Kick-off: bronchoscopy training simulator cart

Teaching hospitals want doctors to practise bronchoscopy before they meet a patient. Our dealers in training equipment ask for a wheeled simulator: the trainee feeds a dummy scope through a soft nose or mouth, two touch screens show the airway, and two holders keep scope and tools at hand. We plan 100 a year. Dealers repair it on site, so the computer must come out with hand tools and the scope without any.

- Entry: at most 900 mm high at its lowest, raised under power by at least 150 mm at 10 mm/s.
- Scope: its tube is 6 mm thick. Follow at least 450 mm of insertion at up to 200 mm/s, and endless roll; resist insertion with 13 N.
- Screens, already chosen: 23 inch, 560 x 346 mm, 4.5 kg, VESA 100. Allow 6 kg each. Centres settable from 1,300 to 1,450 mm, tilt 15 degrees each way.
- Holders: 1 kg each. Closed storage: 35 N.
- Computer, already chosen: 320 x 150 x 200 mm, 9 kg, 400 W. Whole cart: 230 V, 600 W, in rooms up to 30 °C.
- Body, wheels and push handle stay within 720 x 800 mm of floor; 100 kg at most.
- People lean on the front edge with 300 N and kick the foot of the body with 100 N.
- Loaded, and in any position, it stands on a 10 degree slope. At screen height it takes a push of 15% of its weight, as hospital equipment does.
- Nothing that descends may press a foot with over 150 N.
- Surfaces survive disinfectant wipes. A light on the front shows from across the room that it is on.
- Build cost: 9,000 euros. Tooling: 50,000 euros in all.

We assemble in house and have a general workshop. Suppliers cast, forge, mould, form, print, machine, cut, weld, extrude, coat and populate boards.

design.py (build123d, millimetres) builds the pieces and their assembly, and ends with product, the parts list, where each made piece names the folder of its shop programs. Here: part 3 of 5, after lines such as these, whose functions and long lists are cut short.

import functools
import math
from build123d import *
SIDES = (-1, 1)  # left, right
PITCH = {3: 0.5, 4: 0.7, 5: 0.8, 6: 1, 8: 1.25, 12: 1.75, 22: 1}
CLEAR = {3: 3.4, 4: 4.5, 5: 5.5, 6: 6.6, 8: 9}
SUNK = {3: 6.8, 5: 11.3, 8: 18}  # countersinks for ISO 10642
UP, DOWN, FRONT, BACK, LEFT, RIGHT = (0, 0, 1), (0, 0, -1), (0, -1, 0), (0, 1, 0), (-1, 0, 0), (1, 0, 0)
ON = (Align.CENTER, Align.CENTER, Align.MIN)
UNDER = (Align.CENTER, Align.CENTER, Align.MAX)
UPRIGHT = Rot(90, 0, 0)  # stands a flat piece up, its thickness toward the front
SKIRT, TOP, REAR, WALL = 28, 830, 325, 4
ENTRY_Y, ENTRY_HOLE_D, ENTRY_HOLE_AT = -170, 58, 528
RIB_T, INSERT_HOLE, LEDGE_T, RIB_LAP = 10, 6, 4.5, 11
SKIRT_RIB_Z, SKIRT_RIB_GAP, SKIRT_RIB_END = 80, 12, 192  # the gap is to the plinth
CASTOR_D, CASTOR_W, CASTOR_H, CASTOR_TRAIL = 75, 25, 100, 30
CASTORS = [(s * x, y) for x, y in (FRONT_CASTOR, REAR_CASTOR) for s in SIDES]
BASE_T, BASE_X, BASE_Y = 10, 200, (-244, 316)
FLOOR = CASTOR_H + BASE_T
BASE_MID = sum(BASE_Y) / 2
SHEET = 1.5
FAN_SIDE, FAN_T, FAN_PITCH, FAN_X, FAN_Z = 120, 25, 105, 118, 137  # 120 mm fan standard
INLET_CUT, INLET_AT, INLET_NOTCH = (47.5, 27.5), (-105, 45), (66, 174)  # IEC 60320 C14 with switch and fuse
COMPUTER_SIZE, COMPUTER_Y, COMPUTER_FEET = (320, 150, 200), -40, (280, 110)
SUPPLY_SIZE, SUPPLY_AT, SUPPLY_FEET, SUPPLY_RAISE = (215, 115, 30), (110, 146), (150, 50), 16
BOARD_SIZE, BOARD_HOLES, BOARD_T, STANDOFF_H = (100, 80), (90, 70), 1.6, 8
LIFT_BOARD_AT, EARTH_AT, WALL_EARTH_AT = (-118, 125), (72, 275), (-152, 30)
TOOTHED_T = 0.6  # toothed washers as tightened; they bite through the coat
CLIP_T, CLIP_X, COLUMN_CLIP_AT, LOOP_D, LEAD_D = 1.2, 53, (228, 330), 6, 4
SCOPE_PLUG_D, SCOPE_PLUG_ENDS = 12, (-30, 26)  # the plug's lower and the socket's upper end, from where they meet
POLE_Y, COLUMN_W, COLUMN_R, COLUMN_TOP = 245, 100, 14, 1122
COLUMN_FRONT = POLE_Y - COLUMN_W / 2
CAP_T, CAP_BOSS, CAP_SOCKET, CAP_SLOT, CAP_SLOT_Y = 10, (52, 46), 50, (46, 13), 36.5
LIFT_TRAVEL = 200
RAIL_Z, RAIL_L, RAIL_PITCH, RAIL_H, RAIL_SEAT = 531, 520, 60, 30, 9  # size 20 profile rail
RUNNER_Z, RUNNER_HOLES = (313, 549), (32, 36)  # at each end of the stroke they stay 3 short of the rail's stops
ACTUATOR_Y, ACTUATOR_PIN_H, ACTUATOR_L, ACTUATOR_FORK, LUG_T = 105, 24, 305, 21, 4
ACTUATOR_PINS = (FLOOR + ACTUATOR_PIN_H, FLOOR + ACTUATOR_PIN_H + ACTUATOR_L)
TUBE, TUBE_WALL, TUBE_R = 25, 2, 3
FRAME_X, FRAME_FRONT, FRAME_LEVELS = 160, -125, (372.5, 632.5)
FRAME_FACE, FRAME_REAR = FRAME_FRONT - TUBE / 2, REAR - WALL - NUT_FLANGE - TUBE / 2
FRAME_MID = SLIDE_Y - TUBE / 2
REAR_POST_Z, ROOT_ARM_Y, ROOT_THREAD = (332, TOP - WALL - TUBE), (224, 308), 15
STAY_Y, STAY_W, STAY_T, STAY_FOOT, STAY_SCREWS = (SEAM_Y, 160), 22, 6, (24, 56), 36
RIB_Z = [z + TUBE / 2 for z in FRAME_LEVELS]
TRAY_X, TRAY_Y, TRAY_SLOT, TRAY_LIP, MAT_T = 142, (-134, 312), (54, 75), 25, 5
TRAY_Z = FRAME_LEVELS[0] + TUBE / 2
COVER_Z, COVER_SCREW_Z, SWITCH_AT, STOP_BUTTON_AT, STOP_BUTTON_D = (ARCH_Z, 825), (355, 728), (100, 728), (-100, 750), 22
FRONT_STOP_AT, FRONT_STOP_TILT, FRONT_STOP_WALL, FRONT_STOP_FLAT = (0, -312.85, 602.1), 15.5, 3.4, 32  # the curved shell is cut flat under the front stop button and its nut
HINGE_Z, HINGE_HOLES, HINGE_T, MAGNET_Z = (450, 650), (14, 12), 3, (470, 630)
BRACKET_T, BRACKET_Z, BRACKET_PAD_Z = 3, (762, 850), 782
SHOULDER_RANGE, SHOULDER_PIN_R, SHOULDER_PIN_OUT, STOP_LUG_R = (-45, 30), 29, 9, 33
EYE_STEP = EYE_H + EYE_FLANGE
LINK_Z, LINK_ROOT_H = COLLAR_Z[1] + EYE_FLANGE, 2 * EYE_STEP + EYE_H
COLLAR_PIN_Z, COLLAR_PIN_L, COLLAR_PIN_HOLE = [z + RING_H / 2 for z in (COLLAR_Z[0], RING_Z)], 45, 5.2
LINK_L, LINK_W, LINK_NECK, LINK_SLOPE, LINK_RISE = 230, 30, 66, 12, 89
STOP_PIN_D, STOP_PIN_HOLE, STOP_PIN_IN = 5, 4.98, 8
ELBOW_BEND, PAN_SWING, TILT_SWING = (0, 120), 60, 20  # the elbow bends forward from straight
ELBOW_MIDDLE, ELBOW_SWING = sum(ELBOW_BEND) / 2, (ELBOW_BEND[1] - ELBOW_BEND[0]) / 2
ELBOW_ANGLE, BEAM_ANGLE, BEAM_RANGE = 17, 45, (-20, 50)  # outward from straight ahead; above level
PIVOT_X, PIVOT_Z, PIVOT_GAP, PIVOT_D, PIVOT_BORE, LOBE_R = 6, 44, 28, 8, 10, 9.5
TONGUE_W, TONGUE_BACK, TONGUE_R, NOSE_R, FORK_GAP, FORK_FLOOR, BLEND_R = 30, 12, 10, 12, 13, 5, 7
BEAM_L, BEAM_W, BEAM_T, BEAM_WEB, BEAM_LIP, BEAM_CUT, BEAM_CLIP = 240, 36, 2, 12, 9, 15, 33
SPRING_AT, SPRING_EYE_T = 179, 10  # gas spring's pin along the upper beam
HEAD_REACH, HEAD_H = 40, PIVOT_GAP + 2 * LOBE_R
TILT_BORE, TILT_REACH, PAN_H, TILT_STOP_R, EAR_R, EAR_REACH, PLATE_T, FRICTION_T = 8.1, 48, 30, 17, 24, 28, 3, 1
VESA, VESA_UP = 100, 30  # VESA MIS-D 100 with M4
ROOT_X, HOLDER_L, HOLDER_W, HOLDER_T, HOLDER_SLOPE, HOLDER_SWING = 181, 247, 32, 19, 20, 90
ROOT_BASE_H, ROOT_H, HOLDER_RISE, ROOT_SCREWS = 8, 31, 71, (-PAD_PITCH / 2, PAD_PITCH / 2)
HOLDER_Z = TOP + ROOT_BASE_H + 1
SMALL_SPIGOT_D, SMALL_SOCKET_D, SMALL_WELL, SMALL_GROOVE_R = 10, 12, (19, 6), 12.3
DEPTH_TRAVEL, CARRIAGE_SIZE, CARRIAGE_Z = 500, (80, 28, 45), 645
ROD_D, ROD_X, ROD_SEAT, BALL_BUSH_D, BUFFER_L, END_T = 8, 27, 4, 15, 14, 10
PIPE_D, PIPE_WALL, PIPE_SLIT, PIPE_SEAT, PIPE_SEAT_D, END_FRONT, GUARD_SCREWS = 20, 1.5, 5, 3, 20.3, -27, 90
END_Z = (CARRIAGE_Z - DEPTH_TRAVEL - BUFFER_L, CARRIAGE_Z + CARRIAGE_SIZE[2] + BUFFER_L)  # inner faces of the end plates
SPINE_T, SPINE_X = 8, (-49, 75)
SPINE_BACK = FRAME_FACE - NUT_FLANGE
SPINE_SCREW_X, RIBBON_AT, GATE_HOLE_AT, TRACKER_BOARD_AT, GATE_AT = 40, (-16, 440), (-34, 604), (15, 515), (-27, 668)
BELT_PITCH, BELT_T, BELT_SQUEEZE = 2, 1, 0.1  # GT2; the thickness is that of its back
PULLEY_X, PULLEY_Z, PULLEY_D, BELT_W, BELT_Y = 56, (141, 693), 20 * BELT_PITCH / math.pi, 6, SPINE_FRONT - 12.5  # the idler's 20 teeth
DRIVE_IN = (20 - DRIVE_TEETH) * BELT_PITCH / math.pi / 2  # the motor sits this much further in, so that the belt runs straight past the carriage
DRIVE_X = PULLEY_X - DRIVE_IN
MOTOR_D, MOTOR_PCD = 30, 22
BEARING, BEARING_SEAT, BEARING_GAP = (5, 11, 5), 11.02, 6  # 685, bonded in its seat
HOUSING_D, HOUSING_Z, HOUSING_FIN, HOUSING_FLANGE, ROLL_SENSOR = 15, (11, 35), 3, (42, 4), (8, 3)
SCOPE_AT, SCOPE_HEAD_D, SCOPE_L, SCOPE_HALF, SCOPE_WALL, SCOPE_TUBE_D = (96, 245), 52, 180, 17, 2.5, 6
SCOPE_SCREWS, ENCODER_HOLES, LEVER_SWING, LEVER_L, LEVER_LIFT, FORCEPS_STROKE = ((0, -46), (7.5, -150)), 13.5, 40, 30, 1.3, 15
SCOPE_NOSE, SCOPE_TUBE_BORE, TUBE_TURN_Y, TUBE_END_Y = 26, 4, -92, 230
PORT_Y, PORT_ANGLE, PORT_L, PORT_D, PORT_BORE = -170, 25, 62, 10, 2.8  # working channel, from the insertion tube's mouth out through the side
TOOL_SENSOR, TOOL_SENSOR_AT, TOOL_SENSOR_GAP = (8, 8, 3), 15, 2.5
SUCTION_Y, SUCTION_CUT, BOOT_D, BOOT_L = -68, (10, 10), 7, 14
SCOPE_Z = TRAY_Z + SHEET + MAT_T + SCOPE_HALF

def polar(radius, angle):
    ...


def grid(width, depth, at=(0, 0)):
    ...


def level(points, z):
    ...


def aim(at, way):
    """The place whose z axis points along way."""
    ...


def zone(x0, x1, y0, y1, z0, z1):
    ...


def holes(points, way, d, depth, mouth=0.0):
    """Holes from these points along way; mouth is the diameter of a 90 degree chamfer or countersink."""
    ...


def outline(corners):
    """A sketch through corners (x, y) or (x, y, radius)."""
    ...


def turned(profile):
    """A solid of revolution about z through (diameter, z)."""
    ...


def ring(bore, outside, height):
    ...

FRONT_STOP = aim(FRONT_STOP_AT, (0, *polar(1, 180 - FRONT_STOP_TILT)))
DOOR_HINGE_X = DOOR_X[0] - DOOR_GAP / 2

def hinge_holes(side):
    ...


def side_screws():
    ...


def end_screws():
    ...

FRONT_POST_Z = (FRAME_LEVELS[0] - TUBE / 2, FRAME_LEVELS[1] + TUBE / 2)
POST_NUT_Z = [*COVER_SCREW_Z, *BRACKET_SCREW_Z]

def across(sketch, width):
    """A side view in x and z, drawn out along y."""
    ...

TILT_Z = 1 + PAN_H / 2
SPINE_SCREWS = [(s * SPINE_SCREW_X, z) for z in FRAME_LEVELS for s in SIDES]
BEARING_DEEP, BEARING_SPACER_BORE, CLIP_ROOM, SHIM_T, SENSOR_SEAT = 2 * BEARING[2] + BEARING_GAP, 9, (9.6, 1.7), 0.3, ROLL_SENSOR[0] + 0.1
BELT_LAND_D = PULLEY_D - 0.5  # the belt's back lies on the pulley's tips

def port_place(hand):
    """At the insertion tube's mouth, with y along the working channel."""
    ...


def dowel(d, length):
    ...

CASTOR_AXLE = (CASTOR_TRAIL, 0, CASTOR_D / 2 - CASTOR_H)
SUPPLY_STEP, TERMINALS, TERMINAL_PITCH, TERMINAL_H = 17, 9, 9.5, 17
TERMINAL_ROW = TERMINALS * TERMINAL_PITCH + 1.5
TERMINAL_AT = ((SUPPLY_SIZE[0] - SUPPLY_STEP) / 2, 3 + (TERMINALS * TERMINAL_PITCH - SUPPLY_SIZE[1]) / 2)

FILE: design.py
def make_terminal_cover():
    end, top, y = SUPPLY_SIZE[0] / 2, SUPPLY_SIZE[2] - 0.5, TERMINAL_AT[1]
    with BuildPart() as cover:
        add(zone(end - SUPPLY_STEP + 0.3, end, y - TERMINAL_ROW / 2, y + TERMINAL_ROW / 2, top - 1.2, top))
        add(zone(end - 1.2, end, y - TERMINAL_ROW / 2, y + TERMINAL_ROW / 2, top - 7, top))
    return cover.part


def snap_in(cut, panel, deep):
    """A rim on z = 0 and a body under it, with a barb at each end."""
    w, d = cut[0] - 0.2, cut[1] - 0.2
    with BuildPart() as part:
        Box(cut[0] + 4, cut[1] + 3.5, 2.5, align=ON)
        with BuildSketch():
            RectangleRounded(w, d, 1.2)
        extrude(amount=-deep)
        add(across(outline([(-w / 2 - 0.6, -panel), (w / 2 + 0.6, -panel), (w / 2, -panel - 4), (-w / 2, -panel - 4)]), 6))
    return part.part


def make_mains_inlet():
    with BuildPart() as inlet:
        add(snap_in(INLET_CUT, SHEET, 24))
        extrude(Plane.XY.offset(2.5) * outline([(-21, -7), (-16, -12), (-5, -12), (-5, 12), (-16, 12), (-21, 7)]), 16, DOWN, mode=Mode.SUBTRACT)  # IEC 60320 C14
        with Locations((-11, -7, -14), (-11, 7, -14), (-15, 0, -14)):
            Box(4, 2, 13, align=ON)
        add(zone(-3, 5, -11, 11, 2, 3.5))  # fuse drawer
        add(across(outline([(9, 2), (20, 2), (20, 7), (9, 4)]), 19))  # rocker
    return inlet.part


def make_lift_switch():
    with BuildPart() as switch:
        add(snap_in((19.2, 13), WALL, 17))
        add(across(outline([(-7.5, 2), (7.5, 2), (7.5, 6.5), (0, 4.5), (-7.5, 6.5)]), 10))
    return switch.part


def make_fan():
    with BuildPart() as fan:
        with BuildSketch():
            RectangleRounded(FAN_SIDE, FAN_SIDE, 7)
            Circle(58, mode=Mode.SUBTRACT)
        extrude(amount=FAN_T)
        Cylinder(21, FAN_T - 1, align=ON)
        with Locations((0, 0, FAN_T - 3)):
            for angle in (45, 135):
                Box(118, 5, 2.5, rotation=(0, 0, angle), align=ON)
        with Locations((0, 0, 10)):
            with PolarLocations(37, 7):
                Box(36, 26, 1.5, rotation=(35, 0, 0))
        holes(level(grid(FAN_PITCH, FAN_PITCH), 0), UP, 4.4, FAN_T)
    return fan.part


def make_service_panel():
    with BuildPart() as panel:
        add(snap_in(INLET_CUT, SHEET, 24))
        add(zone(-20, -8, -6, 5, -12, 3), mode=Mode.SUBTRACT)  # RJ45
        with Locations((2, -4.5, 3), (2, 4.5, 3)):
            Box(12.5, 5.1, 12, align=UNDER, mode=Mode.SUBTRACT)  # USB type A
        with Locations((16.5, 0, 0)):
            Cylinder(4.5, 3.5, align=ON)  # power button
    return panel.part


def make_suction_button():
    with BuildPart() as button:
        add(snap_in(SUCTION_CUT, SCOPE_WALL, 12))
        add(turned([(0, 2), (9, 2), (9, 6), (7, 7), (0, 7)]))
    return button.part


STOP_CONTACT_L = 36


def make_stop_button():
    """Its bezel lies on z = 0."""
    return turned([(0, -16), (STOP_BUTTON_D, -16), (STOP_BUTTON_D, 0), (29, 0), (29, 8), (20, 10), (20, 17), (30, 19), (30, 27), (24, 31), (0, 32)])


def make_stop_contact():
    """Its ring nut lies on z = 0."""
    with BuildPart() as contact:
        add(ring(STOP_BUTTON_D, 29, 14))
        add(zone(-15, 15, -10, 10, 14, STOP_CONTACT_L))
    return contact.part


def make_lead_boot():
    """Moulded onto the scope's lead; the handle's wall lies in its groove, under z = 0."""
    inside = -SCOPE_WALL - 0.6
    return turned([(LEAD_D, inside - 2), (BOOT_D + 3, inside - 2), (BOOT_D + 3, inside), (BOOT_D, inside), (BOOT_D, 0), (BOOT_D + 3, 0), (LEAD_D + 1.5, BOOT_L), (LEAD_D, BOOT_L)])


def make_scope_socket():
    """Its shoulder lies on the clip; the plug meets it on z = 0."""
    d, top = SCOPE_PLUG_D + 0.1, SCOPE_PLUG_ENDS[1]
    return turned([(9, 0), (d, 0), (d, 17), (14, 17), (14, 20), (8, top), (0, top), (0, 8), (10.6, 8), (10.6, 3.9), (9, 3.9)])


def make_scope_plug():
    """Its two latches catch behind the socket's lip until its sleeve is pulled."""
    d, low = SCOPE_PLUG_D, SCOPE_PLUG_ENDS[0]
    with BuildPart() as plug:
        add(turned([(0, low), (8, low), (d, low + 6), (d, 0), (8.9, 0), (8.9, 7.5), (0, 7.5)]))
        add(across(outline([(-5, 4), (5, 4), (4.4, 6), (-4.4, 6)]), 3))
    return plug.part


def make_holder_cap():
    d = SMALL_WELL[0]
    return turned([(0, 0), (d - 2.4, 0), (d - 2.4, -3.5), (d - 0.6, -3.5), (d + 0.2, -3), (d + 0.2, 0), (d + 7, 0), (d + 7, 0.8), (d + 4, 1.5), (0, 1.5)])


def hinge_leaf(side):
    """The pin lies along y at z = HINGE_T; the leaf on side -1 carries it."""
    reach = FRAME_X + DOOR_HINGE_X
    with BuildPart() as leaf:
        extrude(outline([(0, -22), (side * (reach + 7.5), -22, 4), (side * (reach + 7.5), 22, 4), (0, 22)]), HINGE_T, UP)
        with Locations(aim((0, 0, HINGE_T), BACK)):
            Cylinder(HINGE_T, 44)
        for y, length in [(-9, 18)] if side < 0 else [(-22, 13.2), (8.8, 13.2)]:
            holes([(0, y, HINGE_T)], BACK, 2 * HINGE_T + 0.4, length)
        with Locations(aim((0, 0, HINGE_T), BACK)):
            Cylinder(1.5 + 0.05 * (side > 0), 44, mode=Mode.ADD if side < 0 else Mode.SUBTRACT)
        holes([(side * reach, k * HINGE_HOLES[1], HINGE_T) for k in SIDES], DOWN, CLEAR[5], HINGE_T, SUNK[5])
    return leaf.part


SADDLE_T, SADDLE_LOOPS = 3, (8.5, 6)  # each lead lies this far beside the middle and over the seat


def make_cable_saddle():
    y, z = SADDLE_LOOPS
    with BuildPart() as saddle:
        Box(12, 2 * y + 7, SADDLE_T, align=ON)
        holes([(0, 0, 0)], UP, CLEAR[4], SADDLE_T)
        with Locations(*[aim((-2, s * y, z), RIGHT) for s in SIDES]):
            add(ring(4.9, 7.2, 4))
    return saddle.part


def clip_axis(d):
    """Where the cable lies in a P-clip whose screw stands at the origin."""
    return -d / 2 - 8, 0, CLIP_T + d / 2


def p_clip(d):
    x, _, z = clip_axis(d)
    with BuildPart() as clip:
        add(zone(x, 5, -5, 5, 0, 2 * CLIP_T))
        with Locations(aim((x, 0, z), BACK)):
            Cylinder(z - 0.01, 10)
            Cylinder(d / 2 + 0.05, 10, mode=Mode.SUBTRACT)
        holes([(0, 0, 0)], UP, 4.4, 2 * CLIP_T)
    return clip.part


def make_cap_grommet():
    w, d = CAP_SLOT
    with BuildPart() as grommet:
        for grow, z, height in ((3, 0, 1.5), (0, -CAP_T, CAP_T), (1.4, -CAP_T - 1.5, 1.5)):
            with BuildSketch(Plane.XY.offset(z)):
                SlotOverall(w + grow, d + grow)
                SlotOverall(w - 3, d - 3, mode=Mode.SUBTRACT)
            extrude(amount=height)
    return grommet.part


def tube_plug(size, radius, thickness):
    """A head on z = 0, and a ribbed sleeve under it, for a tube of this size, corner radius and wall."""
    def slab(inset, z, height):
        with BuildSketch(Plane.XY.offset(z)) as plan:
            Circle(radius - inset) if 2 * radius == size else RectangleRounded(size - 2 * inset, size - 2 * inset, max(radius - inset, 0.5))
        return extrude(plan.sketch, height, UP, mode=Mode.PRIVATE)

    with BuildPart() as plug:
        add(slab(0, 0, 4))
        fillet(plug.edges().group_by(Axis.Z)[-1], 1.6)
        add([slab(thickness + 1.2, -13, 13), *(slab(thickness - 0.02, -2.8 * k, 0.9) for k in range(1, 5))])  # the ribs grip the bore
        add(slab(thickness + 2.8, -13, 13), mode=Mode.SUBTRACT)
    return plug.part


def make_earth_lug():
    with BuildPart() as lug:
        add(ring(4.3, 8, 0.8))
        add(zone(3, 14, -2, 2, 0, 0.8))
        with Locations(aim((8, 0, 2), RIGHT)):
            Cylinder(2, 8, align=ON)
    return lug.part


ROD_L = END_Z[1] - END_Z[0] + 2 * ROD_SEAT


def make_guide_rod():
    with BuildPart() as rod:
        add(dowel(ROD_D, ROD_L))
        holes([(0, 0, 0)], UP, 4, 12)
        holes([(0, 0, ROD_L)], DOWN, 4, 12)
    return rod.part


def make_feedback_motor():
    """Its face lies on z = 0; the encoder is at the far end."""
    with BuildPart() as motor:
        add(turned([(0, -86), (MOTOR_D - 4, -86), (MOTOR_D - 2, -68), (MOTOR_D, -68), (MOTOR_D, 0), (13, 0), (13, 2), (5.1, 2), (5.1, -20), (0, -20)]))
        holes([(s * MOTOR_PCD / 2, 0, 0) for s in SIDES], DOWN, 3, 6)
    return motor.part


PULLEY_SCREW_Z = -8


def pulley(bore, hub, teeth=20):
    """GT2, for a belt of 6; the belt's middle lies on z = 0."""
    pitch_d = teeth * BELT_PITCH / math.pi
    land = pitch_d - 0.5
    with BuildPart() as wheel:
        add(turned([(bore, -4.5 - hub), (16, -4.5 - hub), (16, -3.5), (land, -3.5), (land, 3.5), (16, 3.5), (16, 4.5), (bore, 4.5)]))
        with PolarLocations(pitch_d / 2 - 0.4, teeth):
            Cylinder(0.6, 7, mode=Mode.SUBTRACT)
        if hub:
            holes([(0, 0, PULLEY_SCREW_Z)], RIGHT, 3, 8)
    return wheel.part


def make_motor_shaft():
    with BuildPart() as shaft:
        add(dowel(5, 45))
        add(zone(2, 3, -3, 3, 28.2, 45), mode=Mode.SUBTRACT)  # flat for the set screw
    return shaft.part


def make_idler_hub():
    return turned([(5.1, -12.5), (10, -12.5), (10, -4.6), (8, -4.6), (8, 4.6), (10, 4.6), (10, 5.5), (5.1, 5.5)])


def belt_loop(radius):
    """Round the idler at this radius, and round the smaller drive pulley; only the outer run leans."""
    span = PULLEY_Z[1] - PULLEY_Z[0]
    lean = 2 * math.degrees(math.atan(DRIVE_IN / span))
    with BuildSketch() as loop:
        with BuildLine():
            idler = CenterArc((0, 0), radius, 180, 180 + lean)
            drive = CenterArc((-DRIVE_IN, span), radius - DRIVE_IN, lean, 180 - lean)
            Line(idler @ 1, drive @ 0)
            Line(drive @ 1, idler @ 0)
        make_face()
    return loop.sketch


def make_belt():
    """Its back, round both pulleys."""
    with BuildPart() as belt:
        with BuildSketch():
            add(belt_loop(BELT_LAND_D / 2 + BELT_T))
            add(belt_loop(BELT_LAND_D / 2), mode=Mode.SUBTRACT)
        extrude(amount=BELT_W / 2, both=True)
    return belt.part


def make_angle_sensor():
    """A small board with its chip and two spacers on top."""
    with BuildPart() as sensor:
        Box(34, 16, BOARD_T, align=ON)
        Box(5, 4, BOARD_T + 1.5, align=ON)
        with Locations(*[(s * ENCODER_HOLES, 0, 0) for s in SIDES]):
            Cylinder(3, BOARD_T + 3, align=ON)
            Cylinder(CLEAR[3] / 2, BOARD_T + 3, align=ON, mode=Mode.SUBTRACT)
    return sensor.part


def make_light_gate():
    with BuildPart() as gate:
        add(zone(-5, 19, -5, 5, 0, 3))
        add(zone(5, 15, -4, 4, 0, 7))
        holes([(0, 0, 0)], UP, CLEAR[3], 3)
    return gate.part


def make_insertion_tube():
    """650 long with its tip, laid round the front of the storage bay; the tools run in its bore."""
    x, mouth = SCOPE_AT[0], SCOPE_AT[1] + PORT_Y
    with BuildPart() as tube:
        with BuildLine():
            FilletPolyline((x, mouth), (x, TUBE_TURN_Y), (-x, TUBE_TURN_Y), (-x, TUBE_END_Y), radius=60)
        with BuildSketch(Plane((x, mouth, 0), z_dir=FRONT)):
            Circle(SCOPE_TUBE_D / 2)
            Circle(SCOPE_TUBE_BORE / 2, mode=Mode.SUBTRACT)
        sweep()
    return tube.part


def make_forceps_handle():
    """Thumb ring, stem and the coiled sheath, along y."""
    with BuildPart() as handle:
        add(zone(-3, 3, -70, 0, 4, 10))
        add(zone(-6, 6, -24, -20, 0, 14))
        add(zone(-6, 6, -73, -69, 0, 14))
        with Locations((0, 12, 0)):
            add(ring(20, 26, 14))
        with Locations((0, -112, 0)):
            add(ring(72, 80, 9))
    return handle.part


def make_forceps_slider():
    with BuildPart() as slider:
        add(zone(-11, 11, -54.1, -24.1, 0.5, 13.5))
        with Locations((-13, -39, 0), (13, -39, 0)):
            Cylinder(7, 30, mode=Mode.SUBTRACT)
        add(zone(-3.1, 3.1, -60, 0, 3.9, 10.1), mode=Mode.SUBTRACT)
    return slider.part


# ---------------------------------------------------------------- where things stand
FLIP = Rot(180, 0, 0)


def link_place(side):
    return Pos(0, POLE_Y, LINK_Z + EYE_STEP * (side < 0)) * Rot(0, 0, 90 - 90 * side)


def elbow_place(side):
    return Pos((link_place(side) * Pos(LINK_L, 0, LINK_RISE)).position) * Rot(0, 0, side * ELBOW_ANGLE - 90)


def beam_place(side, upper=0):
    return elbow_place(side) * Pos(PIVOT_X, 0, PIVOT_Z + upper * PIVOT_GAP) * Rot(0, -BEAM_ANGLE, 0)


def head_place(side):
    run, rise = polar(BEAM_L, BEAM_ANGLE)
    return elbow_place(side) * Pos(PIVOT_X + run + HEAD_REACH, 0, PIVOT_Z + rise + PIVOT_GAP + LOBE_R)


def pan_place(side):
    return Pos(head_place(side).position) * Rot(0, 0, -90)


def tilt_place(side):
    return Pos(point(pan_place(side), TILT_REACH, 0, TILT_Z))


def screen_place(side):
    return tilt_place(side) * Pos(0, -EAR_REACH - PLATE_T, 0)


def strut_place(side):
    """At the lower pivot, with x along the gas spring."""
    run, rise = polar(SPRING_AT, BEAM_ANGLE)
    return elbow_place(side) * Pos(PIVOT_X, 0, PIVOT_Z) * Rot(0, -math.degrees(math.atan2(rise + PIVOT_GAP, run)), 0)


def pin_places(side):
    """Elbow low, head low, elbow high, head high, gas spring; z runs across the arm."""
    return [beam_place(side, upper) * Pos(x, 0, 0) * Rot(90, 0, 0) for upper, x in ((0, 0), (0, BEAM_L), (1, 0), (1, BEAM_L), (1, SPRING_AT))]


def holder_place(side):
    return Pos(side * ROOT_X, POLE_Y, HOLDER_Z) * Rot(0, 0, 90 - 90 * side)


def tip_place(side):
    return holder_place(side) * Pos(HOLDER_L, 0, HOLDER_RISE)


def point(place, x=0.0, y=0.0, z=0.0):
    return tuple((place * Pos(x, y, z)).position)


def way(place, x, y, z):
    return tuple(Vector(point(place, x, y, z)) - place.position)


def row(piece, points, direction=UP):
    """Copies at these points, their z axis along direction."""
    return [aim(p, direction) * piece for p in points]


def wall(points, y):
    return [(x, y, z) for x, z in points]


def spread(piece, places, shift=Pos()):
    return [place * shift * piece for place in places]


STRUT_L = math.dist((0, -PIVOT_GAP), polar(SPRING_AT, BEAM_ANGLE))
CASTOR_PLACES = [Pos(x, y, CASTOR_H) * Rot(0, 0, math.copysign(90, y)) for x, y in CASTORS]
PLINTH_SIDES = [Pos(s * BASE_X, BASE_MID, FLOOR) * Rot(0, 0, 90 * s) for s in SIDES]

PLINTH_BACK = Pos(0, BASE_Y[1], FLOOR) * Rot(0, 0, 180)
PLINTH_SCREWS = level(side_screws() + end_screws(), FLOOR + SHEET)
FANS = [PLINTH_BACK * Pos(-s * FAN_X, SHEET, FAN_Z) * Rot(-90, 0, 0) for s in SIDES]  # both blow outward
FAN_SCREWS = [fan * Pos(x, y, 0) for fan in FANS for x, y in grid(FAN_PITCH, FAN_PITCH)]
FRONT_RIBS = [Pos(0, FRAME_FACE - RIB_T, 0) * Rot(0, 0, 180) * UPRIGHT, Pos(0, FRAME_FACE, 0) * UPRIGHT]  # the left ribs are the right ones turned over
LOW_RIBS, HIGH_RIBS, SKIRT_RIBS = ([Pos(0, 0, z + RIB_T) * Rot(0, 180, 0), Pos(0, 0, z)] for z in (*RIB_Z, SKIRT_RIB_Z))
STAYS = [Pos(0, y, 0) * Rot(0, 0, 90 - 90 * s) for s in SIDES for y in STAY_Y]
ACTUATOR = Pos(0, ACTUATOR_Y, ACTUATOR_PINS[0]) * Rot(0, 0, 90)
CROSSWISE = Plane((0, 0, 0), BACK, RIGHT).location
FRONT_TUBES, MIDDLE_TUBES = ([Pos(0, y, z) * CROSSWISE * turn for z, turn in zip(FRAME_LEVELS, (Pos(), FLIP))] for y in (FRAME_FRONT, FRAME_MID))
ACTUATOR_PIN_PLACES = [Pos(-ACTUATOR_FORK / 2 - LUG_T - 2, ACTUATOR_Y, z) * CROSSWISE for z in ACTUATOR_PINS]
HINGES = [Pos(DOOR_HINGE_X, REAR, z) * Rot(-90, 0, 0) for z in HINGE_Z]
STOP_BUTTONS = [aim((STOP_BUTTON_AT[0], REAR, STOP_BUTTON_AT[1]), BACK), FRONT_STOP]
STOP_CONTACTS = [aim((STOP_BUTTON_AT[0], REAR - WALL, STOP_BUTTON_AT[1]), FRONT), FRONT_STOP * Pos(0, 0, -FRONT_STOP_WALL) * FLIP]
LINKS, ELBOWS, HEADS, PANS, TILTS, SCREENS, HOLDERS, TIPS = ([place(s) for s in SIDES] for place in (
    link_place, elbow_place, head_place, pan_place, tilt_place, screen_place, holder_place, tip_place))
SWIVELS = ELBOWS + PANS
STOP_PINS = [place * Rot(0, 0, s * ELBOW_MIDDLE) for place, s in zip(ELBOWS, SIDES)] + PANS
SHOULDER_PINS = [LINKS[0] * Pos(0, 0, LINK_ROOT_H) * FLIP, LINKS[1]]  # the left one stands up to the top ring, the right one down to the collar
PINS = [place for s in SIDES for place in pin_places(s)]
SMALL_SWIVELS = HOLDERS + TIPS
SMALL_WELLS = [place * Pos(0, 0, h - SMALL_WELL[1]) for place, h in zip(SMALL_SWIVELS, (ROOT_H, ROOT_H, HOLDER_T, HOLDER_T))]
DISC_T, DISC_H, TILT_DISC_T, TILT_DISC_H, SMALL_DISC_H = 0.6, 0.71, 0.9, 0.99, 0.56  # the drag springs as fitted; free they are 1.05, 1.25 and 0.75 high
EAR_OUT = TONGUE_W / 2 + FRICTION_T + PLATE_T
POST_NUTS = [aim(p, BACK) for p in wall([(s * FRAME_X, z) for s in SIDES for z in POST_NUT_Z] + hinge_holes(-1), FRAME_REAR + TUBE / 2)]
SPINE_NUTS = [aim(p, FRONT) for p in wall(SPINE_SCREWS, FRAME_FACE)]
POST_ENDS = [Pos(s * FRAME_X, y, z) * end for y, z, end in ((FRAME_FRONT, FRONT_POST_Z[1], Pos()), (FRAME_FRONT, FRONT_POST_Z[0], FLIP), (FRAME_REAR, REAR_POST_Z[0], FLIP)) for s in SIDES]
PADS = [Pos(s * FRAME_X, POLE_Y, TOP - WALL) for s in SIDES] + [Pos(s * FRAME_X, REAR, BRACKET_PAD_Z) * UPRIGHT for s in SIDES]
EARTHS = [Pos(*EARTH_AT, FLOOR), Plane(point(PLINTH_BACK, WALL_EARTH_AT[0], SHEET, WALL_EARTH_AT[1]), UP, FRONT).location]
EARTH_LUGS = [place * Pos(0, 0, TOOTHED_T) for place in EARTHS]
SADDLES = [beam_place(s) * Pos(BEAM_CLIP, 0, BEAM_T - BEAM_WEB) for s in SIDES]
LOOP_CLIPS, LEAD_CLIPS = ([Plane((s * COLUMN_W / 2, *COLUMN_CLIP_AT), DOWN, (s, 0, 0)).location]  # on the column, and on both middle tubes
                          + [Plane((s * CLIP_X, FRAME_MID - TUBE / 2, z), (x, 0, 0), FRONT).location for z, x in zip(FRAME_LEVELS, (s, -1))] for s in SIDES)
SCOPE_JOINT = Pos(point(LEAD_CLIPS[2], *clip_axis(SCOPE_PLUG_D))) * Pos(0, 0, -12)  # where the scope's plug meets its socket
END_PLATES = [Pos(0, ENTRY_Y, END_Z[0]) * Rot(0, 180, 0), Pos(0, ENTRY_Y, END_Z[1])]
TRACK = Pos(0, ENTRY_Y, CARRIAGE_Z)
TRACK_TOP = CARRIAGE_Z + CARRIAGE_SIZE[2]
BEARING_Z = [HOUSING_Z[1] - BEARING_DEEP, HOUSING_Z[1] - BEARING[2]]
HOUSING_FRONT = -CARRIAGE_SIZE[1] / 2 - HOUSING_FLANGE[1]
GUARD = Pos(sum(SPINE_X) / 2, ENTRY_Y + END_FRONT - SHEET, sum(END_Z) / 2) * Rot(-90, 0, 0)
MOTOR = Pos(DRIVE_X, SPINE_BACK, PULLEY_Z[1]) * UPRIGHT
PULLEYS = [Pos(x, BELT_Y, z) * UPRIGHT for x, z in zip((PULLEY_X, DRIVE_X), PULLEY_Z)]
SUPPLY = Pos(*SUPPLY_AT, FLOOR + SUPPLY_RAISE) * Rot(0, 0, 90)
LIFT_BOARD = Pos(*LIFT_BOARD_AT, FLOOR + STANDOFF_H)
TRACKER_BOARD = Pos(TRACKER_BOARD_AT[0], SPINE_BACK + STANDOFF_H, TRACKER_BOARD_AT[1]) * Rot(-90, 0, 0)
BOARD_SCREWS = [place * Pos(x, y, 0) for place in (LIFT_BOARD, TRACKER_BOARD) for x, y in grid(*BOARD_HOLES)]
SCOPE = Pos(*SCOPE_AT, SCOPE_Z)
TOOL_SENSOR_PLACE = SCOPE * port_place(1) * Pos(0, TOOL_SENSOR_AT, -TOOL_SENSOR_GAP - TOOL_SENSOR[2] / 2)
FORCEPS = Pos(-60, -10, TRAY_Z + SHEET + MAT_T) * Rot(0, 0, 90)
FORCEPS_SENSOR = FORCEPS * Pos(0, -22, 15.5)  # on the handle's stop; it reads the distance of the magnet on the slider


# ---------------------------------------------------------------- pieces, bodies, joints and order
SIDE_NAMES = {-1: "left", 1: "right"}
WHITE, GREY, BLACK = "white paint", "light grey paint", "black plastic"


def c(name, *numbers):
    """Copies of a piece; the first, if no number is given."""
    return [f"{name}-{n}" for n in numbers or (1,)]


def upto(name, count, start=1):
    return c(name, *range(start, start + count))


def ones(*names):
    return [f"{name}-1" for name in names]


def made(material, finish, *names):
    return {name: {"folder": name.lower().replace(" ", "_"), "material": material, "finish": finish} for name in names}


def standard(size, *names):
    return {name: {"bought": size} for name in names}


def unit(sold_as, material, finish, grams, **more):
    return {"bought": sold_as, "material": material, "finish": finish, "grams": grams, **more}


def threads(d, starts, direction, length, male=False):
    return [{"male": male, "d": d, "pitch": PITCH[d], "from": list(p), "to": list(Vector(p) + Vector(direction) * length)} for p in starts]


def castor(name, sold_as, fork_grams):
    return {f"{name} head": unit(sold_as, "zinc steel", "zinc steel", 69, threads=threads(12, [(0, 0, 0)], UP, 25, True)),
            f"{name} fork": unit(sold_as, "zinc steel", "blackened steel", fork_grams), f"{name} wheel": unit(sold_as, "rubber", "black rubber", 101)}


def bush(size, grams):
    return unit(f"flanged plain bush {size}, plastic", "acetal (POM)", "light grey plastic", grams)


def spring_washer(size, grams):
    return unit(f"disc spring DIN 2093 {size}", "spring steel", "zinc steel", grams, flexible=True)


def hard_pin(length):
    return unit(f"hardened dowel pin {STOP_PIN_D} m6 x {length}, steel, ISO 8734", "hardened steel", "ground steel", round(0.154 * length, 1))


def pieces():
    actuator = "electric linear actuator 24 V 3 A, 1000 N, 10 mm/s, stroke 200, self-locking, push only, with end switches"
    motor = "coreless dc motor 30 x 68, 54 mNm/A, 2.5 ohm, 1.7 A, run on 24 V, with 1000-line encoder"
    supply = "enclosed power supply 24 V 200 W, 8.8 A, 215 x 115 x 30"
    screen = "touch screen 23 inch, 1920 x 1080, 10 points, 24 V 30 W, VESA 100"
    strut, hinge, idler, forceps = "gas spring with eyes 8/18, stroke 60, length 205, 500 N", "butt hinge 44 x 42, countersunk", "timing idler GT2, 20 teeth, on ball bearings, bore 5", "biopsy forceps, stroke 15"
    edge = "switching edge 8 x 20, opening contacts, 24 V 0.5 A, 20 N, self-adhesive, with lead and plug"
    return {
        **made("ABS", WHITE, "Front shell", "Left shell", "Right shell", "Deck", "Rear cover", "Door"),
        **made("PA12", WHITE, "Entry dome", "Link cover", "Beam cover"),
        **made("PA12", "white plastic", "Deck ledge", "Belt clamp", "Belt jaw"),
        **made("ABS", "white plastic", "Front rib", "Low rib", "High rib", "Front skirt rib", "Side skirt rib", "Deck front rib", "Deck rear rib"),
        **made("PA12", "black paint", "Scope case", "Scope lid", "Thumb lever"),
        **made("acrylic", "#18b8ff plastic", "Diffuser"),
        **made("ABS", "chrome", "Entry trim"),
        **made("silicone", "#e6e2e0 plastic", "Face panel", "Wiper"),
        **made("foam", "dark grey plastic", "Tray mat"),
        **made("mild steel S235", GREY, "Base plate", "Actuator foot", "Left post", "Right post", "Front post", "Low rail", "High rail", "Root arm", "Front tube", "Middle tube", "Slide plate", "Actuator lug",
               "Skirt stay", "Stay foot"),
        **made("mild steel S235", WHITE, "Pole", "Beam", "Tilt ear", "Screen plate", "Left bracket", "Right bracket", "Pad"),
        **made("steel DC01", WHITE, "Plinth side", "Plinth front", "Plinth rear", "Storage tray", "Bay liner"),
        **made("aluminium 6063-T6", WHITE, "Column"),
        **made("aluminium 6063-T6", "aluminium", "Guide pipe"),
        **made("aluminium 5052-H32", "aluminium", "Belt guard"),
        **made("aluminium 7075-T6", WHITE, "Holder base"),
        **made("aluminium 6063-T6", "#2a2a8c paint", "Handle rail"),
        **made("aluminium 6061-T6", WHITE, "Column cap", "Pole collar", "Top ring", "Lower link", "Elbow post", "Arm head", "Pan block", "Holder link", "Scope fork", "Tool cup"),
        **made("aluminium 6061-T6", "aluminium", "Tracker spine", "Top plate", "Bottom plate", "Carriage", "Spindle housing", "Bearing spacer"),
        **made("stainless steel 303", "stainless steel", "Spigot", "Beam pin", "Collet"),  # cold-drawn bar
        **made("alloy steel 42CrMo4", "nickel", "Holder spigot"),  # bar that comes hardened and tempered
        **made("brass C360", "brass", "Lever shaft", "Scope tip"),
        **made("acetal (POM)", "white plastic", "Rail stop", "Spring spacer", "Scope guide"),
        **made("FR4", "green", "Tracker board", "Lift board"),
        **castor("Castor", "swivel castor, stem or bolt hole 75 x 25, M12 x 25, 60 kg", 140),
        **castor("Brake castor", "trolley castor 75 x 25, stem M12 x 25, with low brake pedal, 60 kg", 165),
        "Lift rail": unit("profile rail 20, 520 long", "bearing steel", "ground steel", 1150),
        "Rail carriage": unit("carriage for profile rail 20, standard, 17.8 kN", "bearing steel", "ground steel", 300, threads=threads(5, wall(grid(*RUNNER_HOLES), -RAIL_H), BACK, 7)),
        "Actuator housing": unit(actuator, "aluminium and zinc", "aluminium", 820),
        "Actuator rod": unit(actuator, "stainless steel", "chrome", 400),
        "Actuator pin": unit("headed pin 6 x 32 with clip groove", "zinc steel", "zinc steel", 8),
        "Computer": unit("computer with graphics card, 100-240 V 400 W", "steel", "black paint", 9000, threads=threads(5, level(grid(*COMPUTER_FEET), 0), UP, 10)),
        "Power supply": unit(supply, "aluminium", "aluminium", 660, threads=threads(4, level(grid(*SUPPLY_FEET), 0), UP, 4)),
        "Terminal cover": unit(supply, "PC", "clear", 2.6),
        "Supply spacer": unit(f"aluminium spacer 4.3 x 8 x {SUPPLY_RAISE}", "aluminium", "aluminium", 1.7),
        "Mains inlet": unit("IEC C14 inlet 250 V 10 A with filter, two-pole switch and fuse T6.3A, snap-in, with insulating boot", "PA6", BLACK, 45),
        "Lift switch": unit("rocker switch (on)-off-(on), 24 V 6 A, snap-in", "PA6", "light grey plastic", 6),
        "Lift label": unit("printed label 70 x 36 x 0.2, self-adhesive: Swing the holders clear of both screens first", "PET", "white plastic", 0.7),
        "Fan": unit("fan 120 x 25, 24 V 3 W", "PBT-GF30", BLACK, 130),
        "Service panel": unit("snap-in computer panel with power button, two USB sockets and RJ45, with leads", "PA6", BLACK, 40),
        "Stop button": unit("emergency stop head 22 mm, 30 mm mushroom, twist release", "PA6", "#c0281e plastic", 22, threads=threads(STOP_BUTTON_D, [(0, 0, 0)], DOWN, 16, True)),
        "Stop contact": unit("contact block 1 NC, 24 V 6 A, with ring nut M22 x 1", "PA6", BLACK, 18, threads=threads(STOP_BUTTON_D, [(0, 0, 0)], UP, 14)),
        "Front edge": unit(edge, "rubber EPDM", "dark grey plastic", 95), "Left edge": unit(edge, "rubber EPDM", "dark grey plastic", 38), "Right edge": unit(edge, "rubber EPDM", "dark grey plastic", 38),
        "Toothed washer": unit("toothed lock washer M4, DIN 6797 A, 4.3 x 8", "spring steel", "zinc steel", 0.1),
        "Earth washer": unit("spring lock washer M4, DIN 127 B, 4.1 x 7.6 x 0.9", "spring steel", "zinc steel", 0.2),
        "Earth lug": unit("ring terminal M4, 1.5 mm2", "copper", "tin", 1),
        "Grommet": unit("rubber grommet 25 x 4, bore 19", "rubber", "black rubber", 3),
        "Cap grommet": unit("oval rubber grommet 46 x 13 for a panel of 10", "rubber", "light grey plastic", 3),
        "Pole plug": unit("tube end plug, ribbed, for round tube 35 x 1-3", "polyethylene", "white plastic", 5),
        "Post plug": unit("tube end plug or cap, plug for tube 25 x 25 x 1-2.5", "polyethylene", BLACK, 3.7),
        "Cable saddle": unit("screw-on cable tie saddle, M4, with two cable ties 2.5 x 100", "PA6", "white plastic", 1.2),
        "Holder cap": unit("push-in cap for a bore of 19, head 26", "polyethylene", "light grey plastic", 0.9),
        "Loop clip": unit(f"nylon P-clip {LOOP_D} mm, 10 wide, M4, black", "PA6", BLACK, 0.7, flexible=True),
        "Lead clip": unit(f"nylon P-clip {LEAD_D} mm, 10 wide, M4, black", "PA6", BLACK, 0.5, flexible=True),
        "Plug clip": unit(f"nylon P-clip {SCOPE_PLUG_D} mm, 10 wide, M4, black", "PA6", BLACK, 1, flexible=True),
        "Scope socket": unit("push-pull cable socket 12 mm, 6 pins, for a lead of 4", "PA6", BLACK, 4),
        "Scope plug": unit("push-pull cable plug 12 mm, 6 pins, for a lead of 4", "PA6", BLACK, 5),
        "Rivet nut": unit("steel rivet nut M5, as set", "zinc steel", "zinc steel", 2, threads=threads(5, [(0, 0, -3)], DOWN, 8)),
        "Standoff": unit("brass board spacer M3 x 8 with stud", "brass", "brass", 1.8,
                         threads=threads(3, [(0, 0, 0)], DOWN, 6, True) + threads(3, [(0, 0, STANDOFF_H)], DOWN, 6)),
        "Fixed leaf": unit(hinge, "zinc", WHITE, 20),
        "Door leaf": unit(hinge, "zinc", WHITE, 20),
        "Screen housing": unit(screen, "PC-ABS", "white plastic", 3700, threads=threads(4, wall(grid(VESA, VESA), 0), FRONT, 10)),
        "Screen glass": unit(screen, "glass", "#1c1a1a plastic", 800),
        "Gas spring tube": unit(strut, "mild steel S235", WHITE, 85),
        "Gas spring rod": unit(strut, "steel C35", "chrome", 55),
        "Shoulder bush": bush("35 x 39 x 12, flange 47 x 2", 5.3),
        "Swivel bush": bush("16 x 18 x 12, flange 24", 1.2),
        "Holder bush": bush("10 x 12 x 7, flange 18", 0.6),
        "Pivot bush": bush("8 x 10 x 7.5, flange 15", 0.45),
        "Swivel spring": spring_washer("B, 16 x 8.2 x 0.6, 410 N", 0.7),
        "Tilt spring": spring_washer("A, 16 x 8.2 x 0.9, 1010 N", 1.05),
        "Pivot spring": spring_washer("B, 16 x 8.2 x 0.6, 410 N", 0.7),
        "Holder spring": spring_washer("A, 10 x 5.2 x 0.5, 325 N", 0.22),
        "Lever spring": unit("wave spring washer for bearing 626, 18.6 x 15.3 x 0.25, 25 N", "spring steel", "blackened steel", 0.2, flexible=True),
        "Friction washer": unit("fibre friction washer 8.4 x 26 x 1", "vulcanised fibre", "light grey plastic", 0.6),
        "Stop pin": hard_pin(12), "Holder stop pin": hard_pin(12), "Tilt stop pin": hard_pin(40), "Shoulder stop pin": hard_pin(40), "Collar pin": hard_pin(COLLAR_PIN_L),
        "Collet shim": unit("shim 5 x 6.8 x 0.3", "stainless steel", "stainless steel", 0.04),
        "Swivel washer": unit("large washer ISO7093 M8, 24 x 2, zinc steel", "zinc steel", "zinc steel", 6.2),
        "Pin washer": unit("large washer ISO7093 M5, 15 x 1, zinc steel", "zinc steel", "zinc steel", 1.2),
        "Holder washer": unit("large washer ISO7093 M5, 15 x 1, zinc steel", "zinc steel", "zinc steel", 1.2),
        "Guide rod": unit(f"hardened and ground shaft 8 h6 x {ROD_L}, ends tapped M4", "hardened shaft steel", "ground steel", 225,
                          threads=threads(4, [(0, 0, 0)], UP, 12) + threads(4, [(0, 0, ROD_L)], DOWN, 12)),
        "Ball bush": unit("linear ball bush 8 x 15 x 45, long, 431 N", "bearing steel", "ground steel", 31),
        "Buffer": unit("rubber sleeve buffer for shaft 8, 14 x 14", "rubber", "black rubber", 1.8),
        "Collet sleeve": unit("silicone tube 5.8 x 9, 2.5 long", "silicone", "clear", 0.1),
        "Feedback motor": unit(motor, "steel", "black paint", 270, threads=threads(3, [(s * MOTOR_PCD / 2, 0, 0) for s in SIDES], DOWN, 6)),
        "Motor shaft": unit(motor, "steel", "ground steel", 7),
        "Drive pulley": unit("GT2 pulley with hub, 16 teeth, bore 5", "aluminium 6061", "aluminium", 6, threads=threads(3, [(2.5, 0, PULLEY_SCREW_Z)], RIGHT, 5.5)),
        "Idler wheel": unit(idler, "aluminium 6061", "aluminium", 3),
        "Idler hub": unit(idler, "steel", "ground steel", 5),
        "Belt": unit("timing belt round-tooth 2 mm, 6 wide, endless, 1140 long, 570 teeth", "rubber", "black rubber", 8.5, flexible=True),
        "Angle sensor": unit("magnetic angle sensor module AS5600, 12 bit, 5 V", "FR4", "green", 3),
        "Roll sensor": unit("miniature magnetic angle sensor 8 x 3, 12 bit, analogue, 5 V, with flat lead", "aluminium", "aluminium", 1),
        "Light gate": unit("reflective light gate module, 5 V", "PC", BLACK, 2),
        "Light strip": unit("flexible LED strip, blue, 24 V 7 W", "PET", "#18b8ff plastic", 18, flexible=True),
        "Insertion tube": unit("endoscope insertion tube 6 x 4, 630 long", "TPU", BLACK, 27, flexible=True),
        "Lead boot": unit("moulded strain relief boot for a lead of 4", "rubber", "black rubber", 0.9),
        "Suction button": unit("momentary push button 10 x 10, snap-in, 5 V 50 mA", "PA6", "#2a2a8c plastic", 2),
        "Tool sensor": unit("miniature optical tracking sensor module 8 x 8, I2C, 5 V", "FR4", "green", 0.4),
        "Forceps sensor": unit("linear Hall sensor, potted, 5 V, with lead", "PA6", BLACK, 0.3),
        "Sensor magnet": unit("encoder magnet 6 x 2.5, diametrically magnetised", "NdFeB", "chrome", 0.53),
        "Roll magnet": unit("encoder magnet 3 x 2, diametrically magnetised", "NdFeB", "chrome", 0.11),
        "Forceps handle": unit(forceps, "ABS", "white plastic", 25),
        "Forceps slider": unit(forceps, "ABS", "#2a2a8c plastic", 6),
        **standard("BEARING 685", "Bearing outer ring", "Bearing inner ring"),
        **standard("MAGNET 6x15", "Park magnet"), **standard("MAGNET 8x5", "Door magnet", "Forceps magnet"), **standard("ISO4017 M4x8", "Park bolt"), **standard("ISO2338 2x5", "Collet key"),
        **standard("DIN6799 5", "Pin clip"), **standard("DIN6799 4", "Collet clip"), **standard("INSERT M5x10", "Rib insert"),
        **standard("ISO2338 2x16", "Lever pin"), **standard("ISO4032 M4", "Earth nut", "Saddle nut"), **standard("ISO7089 M4", "Supply washer"),
        **standard("ISO4032 M5", "Door nut"), **standard("ISO4032 M12", "Castor nut"), **standard("ISO4026 M3x5", "Pulley screw"),
        **standard("ISO10511 M4", "Fan nut"), **standard("ISO7040 M5", "Idler nut"), **standard("ISO7040 M6", "Pole nut"), **standard("ISO7040 M8", "Tilt nut"),
        **standard("ISO7380 M4x30", "Supply screw"), **standard("ISO4762 M4x10", "Screen screw"), **standard("ISO4762 M4x16", "End screw"),
        **standard("ISO4762 M5x12", "Carriage screw"), **standard("ISO4762 M5x16", "Rail screw"), **standard("ISO4762 M5x35", "Idler screw"),
        **standard("ISO4762 M5x10", "Front rib screw"), **standard("ISO7380 M4x35", "Fan screw"), **standard("ISO7380 M4x10", "Earth screw", "Saddle screw"),
        **standard("ISO4762 M6x12", "Foot screw"), **standard("ISO4762 M6x60", "Pole bolt"), **standard("ISO4762 M8x30", "Column screw"), **standard("ISO4762 M8x50", "Tilt bolt"),
        **standard("ISO7380 M3x6", "Board screw"), **standard("ISO7380 M3x12", "Housing screw"), **standard("ISO7380 M3x16", "Clamp screw"),
        **standard("ISO7380 M3x10", "Gate screw", "Guide screw"),
        **standard("ISO7380 M4x8", "Plinth screw", "Guard screw"), **standard("ISO7380 M4x12", "Handle screw"), **standard("ISO7380 M4x16", "Rod screw"),
        **standard("ISO7380 M5x10", "Holder screw", "Pin screw"), **standard("ISO7380 M5x16", "Computer screw", "Cover screw", "Skirt screw"),
        **standard("ISO7380 M5x20", "Bracket screw", "Spine screw"), **standard("ISO7380 M5x25", "Stop screw"), **standard("ISO7380 M8x16", "Swivel screw"),
        **standard("ISO10642 M3x12", "Motor screw"), **standard("ISO10642 M3x16", "Link cover screw"), **standard("ISO10642 M5x12", "Door screw"),
        **standard("ISO10642 M5x20", "Hinge screw"), **standard("ISO10642 M5x25", "Root screw"), **standard("ISO10642 M8x25", "Cap screw"),
        **standard("TAPPING 2.9x13", "Scope screw", "Jaw screw"), **standard("TAPPING 4.2x9.5", "Tray screw", "Clip screw"), **standard("TAPPING 4.2x19", "Side rib screw", "Deck screw"),
    }


CASTOR_NAMES = [(name, n) for name in ("Castor", "Brake castor") for n in (1, 2)]
WELDMENT = ones("Left post", "Right post", "Slide plate") + [
    copy for name in ("Front post", "Low rail", "High rail", "Root arm", "Front tube", "Middle tube", "Actuator lug") for copy in c(name, 1, 2)] + upto("Skirt stay", 4) + upto("Stay foot", 4)
SHELL_PARTS = ones("Front shell", "Diffuser", "Light strip", "Entry dome", "Entry trim", "Face panel", "Deck ledge", "Deck", "Rear cover", "Lift switch", "Lift label", "Handle rail",
                   "Front skirt rib", "Front edge", "Deck front rib", "Deck rear rib", "Stop button", "Stop contact") + [
    f"{side} {name}-1" for side in ("Left", "Right") for name in ("shell", "bracket", "edge")]
CARRIER_CLIPS, CARRIER_CLIP_SCREWS = c("Loop clip", 2, 3) + ["Lead clip-2", "Plug clip-1"], c("Clip screw", 2, 3, 5, 6)
TIP_NAMES = {-1: "Scope fork-1", 1: "Tool cup-1"}
STOP_RINGS = {-1: "Top ring-1", 1: "Pole collar-1"}


def number(side):
    return 1 if side < 0 else 2


def swivel_parts(n):
    return [f"{name}-{n}" for name in ("Spigot", "Stop pin", "Swivel washer", "Swivel spring", "Swivel screw")]


def small_swivel_parts(n):
    return [f"Holder {name}-{n}" for name in ("spigot", "stop pin", "washer", "spring", "screw")]


def pin_parts(side, *which):
    return [f"{name}-{5 * number(side) - 4 + k}" for k in which for name in ("Beam pin", "Pivot spring", "Pin washer", "Pin screw")]


def pivot_bushes(side, *which):
    return [f"Pivot bush-{8 * number(side) - 7 + 2 * k + end}" for k in which for end in (0, 1)]


def bodies():
    counts = {"Rail carriage": 2, "Carriage screw": 8, "Rivet nut": 16, "Pad": 4, "Guard screw": 4, "Post plug": 6, "Tray screw": 4, "Spine screw": 4, "End screw": 4, "Guide rod": 2, "Rod screw": 4, "Buffer": 4,
              "Motor screw": 2, "Guide screw": 2, "Scope screw": 4, "Front rib": 2, "Low rib": 2, "High rib": 2, "Rib insert": 4, "Front rib screw": 4, "Side rib screw": 8, "Handle screw": 4, "Bracket screw": 4, "Cover screw": 4,
              "Fixed leaf": 2, "Hinge screw": 4, "Holder base": 2, "Root screw": 4, "Side skirt rib": 2, "Skirt screw": 8, "Deck screw": 2, "Bay liner": 2}
    found = {
        "chassis": c("Base plate"),
        "carrier": WELDMENT + SHELL_PARTS + [copy for name, count in counts.items() for copy in upto(name, count)] + small_swivel_parts(1) + small_swivel_parts(2)
        + ones("Actuator rod", "Storage tray", "Tray mat", "Tracker spine", "Tracker board", "Feedback motor", "Idler hub", "Idler screw", "Idler nut", "Belt", "Light gate", "Gate screw",
               "Top plate", "Bottom plate", "Guide pipe", "Belt guard", "Wiper", "Scope guide", "Scope case", "Scope lid", "Angle sensor", "Insertion tube", "Forceps handle",
               "Park magnet", "Scope tip", "Lead boot", "Suction button", "Tool sensor", "Forceps sensor", "Scope socket", "Scope plug")
        + ["Actuator pin-2", "Pin clip-2", "Stop button-2", "Stop contact-2"] + CARRIER_CLIPS + CARRIER_CLIP_SCREWS + upto("Standoff", 4, 5) + upto("Board screw", 4, 5),
        "tracker carriage": ones("Carriage", "Spindle housing", "Bearing spacer", "Roll sensor", "Belt clamp", "Belt jaw", "Park bolt")
        + [copy for name in ("Ball bush", "Bearing outer ring", "Housing screw", "Clamp screw", "Jaw screw") for copy in c(name, 1, 2)],
        "collet": ones("Collet", "Collet clip", "Collet shim", "Collet sleeve", "Collet key", "Roll magnet") + c("Bearing inner ring", 1, 2),
        "rotor": ones("Motor shaft", "Drive pulley", "Pulley screw"),
        "idler": c("Idler wheel"),
        "thumb lever": ones("Thumb lever", "Lever shaft", "Lever pin", "Lever spring", "Sensor magnet"),
        "forceps slider": ones("Forceps slider", "Forceps magnet"),
        "door": c("Door") + c("Door leaf", 1, 2) + c("Door magnet", 1, 2) + upto("Door screw", 4) + upto("Door nut", 4),
    }
    for k, (name, n) in enumerate(CASTOR_NAMES, 1):
        found |= {f"castor {k}": c(f"{name} fork", n), f"wheel {k}": c(f"{name} wheel", n)}
    for s, side in SIDE_NAMES.items():
        n = number(s)
        pair = 2 * n - 1, 2 * n
        found |= {
            f"{side} link": c("Lower link", n) + c("Shoulder stop pin", n) + c("Link cover", n) + c("Shoulder bush", *pair) + c("Link cover screw", *pair) + c("Swivel bush", n, n + 4),
            f"{side} post": c("Elbow post", n) + swivel_parts(n) + pivot_bushes(s, 0, 2),
            f"{side} low beam": c("Beam", n) + c("Cable saddle", n) + c("Saddle screw", n) + c("Saddle nut", n) + pin_parts(s, 0, 1),
            f"{side} high beam": c("Beam", n + 2) + c("Beam cover", n) + pin_parts(s, 2, 3, 4) + c("Spring spacer", *pair),
            f"{side} spring rod": c("Gas spring rod", n),
            f"{side} spring tube": c("Gas spring tube", n),
            f"{side} head": c("Arm head", n) + pivot_bushes(s, 1, 3) + c("Swivel bush", n + 2, n + 6),
            f"{side} pan block": c("Pan block", n) + swivel_parts(n + 2) + c("Tilt stop pin", n) + c("Friction washer", *pair),
            f"{side} screen": [f"{name}-{n}" for name in ("Screen housing", "Screen glass", "Screen plate", "Tilt bolt", "Tilt spring", "Tilt nut")]
            + c("Tilt ear", *pair) + upto("Screen screw", 4, 4 * n - 3),
            f"{side} holder": c("Holder link", n) + c("Holder cap", n, n + 2) + c("Holder bush", n, n + 2, n + 4, n + 6),
            f"{side} holder tip": [TIP_NAMES[s]] + small_swivel_parts(n + 2),
        }
    return found


def join(how, host, *guests):
    return [[guest, host, how] for guest in guests]


def joins():
    found = [
        *join("weld", "Slide plate-1", *c("Middle tube", 1, 2), *c("Actuator lug", 1, 2)),
        *join("crimp", "Left post-1", *upto("Rivet nut", 4), *upto("Rivet nut", 4, 9)), *join("crimp", "Right post-1", *upto("Rivet nut", 4, 5)),
        *join("crimp", "Front tube-1", *c("Rivet nut", 13, 14)), *join("crimp", "Front tube-2", *c("Rivet nut", 15, 16)), *join("weld", "Storage tray-1", *c("Bay liner", 1, 2)),
        *join("glue", "Front shell-1", *ones("Diffuser", "Entry dome", "Deck ledge", "Front skirt rib", "Front edge"), *c("Front rib", 1, 2)),
        *join("glue", "Deck-1", *ones("Deck front rib", "Deck rear rib")),
        *join("glue", "Diffuser-1", "Light strip-1"), *join("glue", "Entry dome-1", "Entry trim-1"), *join("snap", "Entry dome-1", "Face panel-1"),
        *join("snap", "Column-1", *c("Grommet", 1, 2)), *join("snap", "Column cap-1", "Cap grommet-1"), *join("snap", "Plinth rear-1", "Mains inlet-1", "Service panel-1"), *join("snap", "Rear cover-1", "Lift switch-1"), *join("glue", "Rear cover-1", "Lift label-1"),
        *join("press", "Pole-1", "Column cap-1", "Pole plug-1"), *join("glue", "Door-1", *c("Door magnet", 1, 2)), *join("glue", "Storage tray-1", "Tray mat-1"),
        *join("glue", "Carriage-1", *c("Ball bush", 1, 2)), *join("glue", "Spindle housing-1", *c("Bearing outer ring", 1, 2), "Roll sensor-1"), *join("glue", "Bottom plate-1", "Guide pipe-1"),
        *join("press", "Collet-1", *c("Bearing inner ring", 1, 2)), *join("glue", "Collet-1", "Roll magnet-1", "Collet sleeve-1"),
        *join("glue", "Lever shaft-1", "Sensor magnet-1"), *join("press", "Lever shaft-1", "Lever pin-1"),
        *join("press", "Collet-1", "Collet key-1"), *join("glue", "Top plate-1", "Park magnet-1"), *join("glue", "Insertion tube-1", "Scope tip-1"), *join("snap", "Scope lid-1", "Suction button-1"),
        *join("press", "Plug clip-1", "Scope socket-1"), *join("snap", "Scope socket-1", "Scope plug-1"),
        *join("glue", "Forceps handle-1", "Forceps sensor-1"), *join("glue", "Forceps slider-1", "Forceps magnet-1"),
        *join("glue", "Scope case-1", "Insertion tube-1", "Tool sensor-1"), *join("rests", "Tray mat-1", "Scope case-1", "Forceps handle-1"),
    ]
    for s, side in SIDE_NAMES.items():
        n, name = number(s), side.title()
        pair = 2 * n - 1, 2 * n
        found += [
            *join("weld", f"{name} post-1", *c("Low rail", n), *c("High rail", n), *c("Root arm", n)),
            *join("weld", f"Front post-{n}", *c("Low rail", n), *c("High rail", n), *c("Front tube", 1, 2)),
            *join("weld", f"Low rail-{n}", "Middle tube-1"), *join("weld", f"High rail-{n}", "Middle tube-2"),
            *join("press", f"Front post-{n}", *c("Post plug", n, n + 2)), *join("press", f"{name} post-1", f"Post plug-{n + 4}"),
            *join("glue", f"{name} shell-1", f"Low rib-{n}", f"High rib-{n}", f"Side skirt rib-{n}", f"{name} edge-1"), *join("press", f"Front rib-{n}", *c("Rib insert", *pair)),
            *join("weld", f"Low rail-{n}", *c("Skirt stay", *pair)), *[[f"Stay foot-{k}", f"Skirt stay-{k}", "weld"] for k in pair],
            *join("glue", f"Beam-{n + 2}", f"Beam cover-{n}"),
            *join("press", f"Guide rod-{n}", *c("Buffer", n, n + 2)),
            *join("press", f"Lower link-{n}", *c("Shoulder bush", *pair), *c("Swivel bush", n, n + 4), f"Shoulder stop pin-{n}"), *join("press", STOP_RINGS[s], f"Collar pin-{number(-s)}"),
            *join("press", f"Elbow post-{n}", *swivel_parts(n)[:2], *pivot_bushes(s, 0, 2)),
            *join("press", f"Arm head-{n}", *pivot_bushes(s, 1, 3), *c("Swivel bush", n + 2, n + 6)),
            *join("press", f"Pan block-{n}", *swivel_parts(n + 2)[:2], f"Tilt stop pin-{n}"),
            *join("weld", f"Screen plate-{n}", *c("Tilt ear", *pair)),
            *join("press", f"Holder base-{n}", *small_swivel_parts(n)[:2]), *join("press", TIP_NAMES[s], *small_swivel_parts(n + 2)[:2]),
            *join("press", f"Holder link-{n}", *c("Holder bush", n, n + 2, n + 4, n + 6), *c("Holder cap", n, n + 2)),
        ]
    for screw, host, count in (("Swivel screw", "Spigot", 4), ("Holder screw", "Holder spigot", 4), ("Pin screw", "Beam pin", 10)):  # set to their drag, and locked with threadlocker
        found += [[*pair, "glue"] for pair in zip(upto(screw, count), upto(host, count))]
    return found


def joint(name, on, moves, at, axis, span=None, kind="hinge", **more):
    return {"name": name, "type": kind, "on": on, "moves": moves, "at": list(at), "axis": list(axis), **({"range": list(span)} if span else {}), **more}


def about(middle, swing):
    return middle - swing, middle + swing


def straight(side):
    """The elbow angle at which that arm is stretched out."""
    return side * (90 - ELBOW_ANGLE)


def joints():
    found = [
        joint("lift", "chassis", "carrier", (0, COLUMN_FRONT, RUNNER_Z[0]), UP, (0, LIFT_TRAVEL), "slide"),
        joint("scope depth", "carrier", "tracker carriage", point(TRACK), UP, (-DEPTH_TRAVEL, 0), "slide"),
        joint("scope roll", "tracker carriage", "collet", point(TRACK), UP),
        joint("feedback motor", "carrier", "rotor", point(PULLEYS[1]), FRONT),
        joint("idler", "carrier", "idler", point(PULLEYS[0]), FRONT),
        joint("thumb lever", "carrier", "thumb lever", point(SCOPE), UP, about(0, LEVER_SWING), holds_by=["Lever spring-1", "Scope lid-1"]),
        joint("forceps", "carrier", "forceps slider", point(FORCEPS, 0, -39, 7), way(FORCEPS, 0, -1, 0), (0, FORCEPS_STROKE), "slide"),
        joint("door", "carrier", "door", point(HINGES[0], z=HINGE_T), UP, (0, 180), holds_by="hand"),  # shut, its two magnets hold it on the right post
    ]
    for k, place in enumerate(CASTOR_PLACES, 1):
        found += [joint(f"castor {k}", "chassis", f"castor {k}", point(place), UP), joint(f"wheel {k}", f"castor {k}", f"wheel {k}", point(place, *CASTOR_AXLE), RIGHT)]
    for s, side in SIDE_NAMES.items():
        n, pins = number(s), [point(place) for place in pin_places(s)]
        level_axis, stretched = way(elbow_place(s), 0, -1, 0), {f"{name} elbow": straight(t) for t, name in SIDE_NAMES.items()}
        other_away = {f"{SIDE_NAMES[-s]} elbow": straight(-s)}
        found += [
            joint(f"{side} shoulder", "chassis", f"{side} link", point(link_place(s)), UP, sorted(s * angle for angle in SHOULDER_RANGE), after=stretched),
            joint(f"{side} elbow", f"{side} link", f"{side} post", point(elbow_place(s)), UP, about(straight(s) - s * ELBOW_MIDDLE, ELBOW_SWING), after=other_away,
                  holds_by=[f"Swivel washer-{n}", f"Swivel bush-{n + 4}"]),
            joint(f"{side} screen lift", f"{side} post", f"{side} low beam", pins[0], level_axis, [a - BEAM_ANGLE for a in BEAM_RANGE],
                  holds_by=[pivot_bushes(s, 0)[1], f"Beam-{n}"]),  # the gas spring carries the screen, and the pivots' friction holds only what is left over
            joint(f"{side} head pivot", f"{side} low beam", f"{side} head", pins[1], level_axis, holds_by=[pivot_bushes(s, 1)[1], f"Beam-{n}"]),
            joint(f"{side} high pivot", f"{side} post", f"{side} high beam", pins[2], level_axis, holds_by=[pivot_bushes(s, 2)[1], f"Beam-{n + 2}"]),
            joint(f"{side} spring eye", f"{side} post", f"{side} spring rod", pins[0], level_axis),
            joint(f"{side} spring stroke", f"{side} spring rod", f"{side} spring tube", pins[4], way(strut_place(s), 1, 0, 0), None, "slide"),
            joint(f"{side} pan", f"{side} head", f"{side} pan block", point(pan_place(s)), UP, about(s * ELBOW_ANGLE, PAN_SWING), after=other_away,
                  holds_by=[f"Swivel washer-{n + 2}", f"Swivel bush-{n + 6}"]),
            joint(f"{side} tilt", f"{side} pan block", f"{side} screen", point(tilt_place(s)), RIGHT, about(0, TILT_SWING), holds_by=[f"Friction washer-{2 * n}", f"Tilt ear-{2 * n}"]),
            joint(f"{side} holder root", "carrier", f"{side} holder", point(holder_place(s)), UP, about(0, HOLDER_SWING), holds_by=[f"Holder washer-{n}", f"Holder bush-{n + 4}"]),
            joint(f"{side} holder tip", f"{side} holder", f"{side} holder tip", point(tip_place(s)), UP, about(0, HOLDER_SWING), holds_by=[f"Holder washer-{n + 2}", f"Holder bush-{n + 6}"]),
        ]
    return found


def stops():
    # the actuator's end switches open just before its nut meets the housing
    meet = {"lift": [("Actuator rod-1", "Actuator housing-1")] * 2, "scope depth": [("Ball bush-1", "Buffer-1"), ("Ball bush-1", "Buffer-3")],
            "thumb lever": [("Thumb lever-1", "Scope lid-1")] * 2, "forceps": [("Forceps slider-1", "Forceps handle-1")] * 2}
    for s, side in SIDE_NAMES.items():
        n = number(s)
        meet |= {f"{side} shoulder": [(f"Shoulder stop pin-{n}", STOP_RINGS[s])] * 2, f"{side} elbow": [(f"Stop pin-{n}", f"Lower link-{n}")] * 2,
                 f"{side} screen lift": [(f"Beam-{n}", f"Elbow post-{n}"), c("Beam", n, n + 2)], f"{side} pan": [(f"Stop pin-{n + 2}", f"Arm head-{n}")] * 2,
                 f"{side} tilt": [(f"Tilt ear-{2 * n}", f"Tilt stop pin-{n}")] * 2, f"{side} holder root": [(f"Holder stop pin-{n}", f"Holder link-{n}")] * 2,
                 f"{side} holder tip": [(f"Holder stop pin-{n + 2}", f"Holder link-{n}")] * 2}
    return [{"joint": j["name"], "at": at, "between": list(pair)} for j in joints() if j["name"] in meet for at, pair in zip(j["range"], meet[j["name"]])]
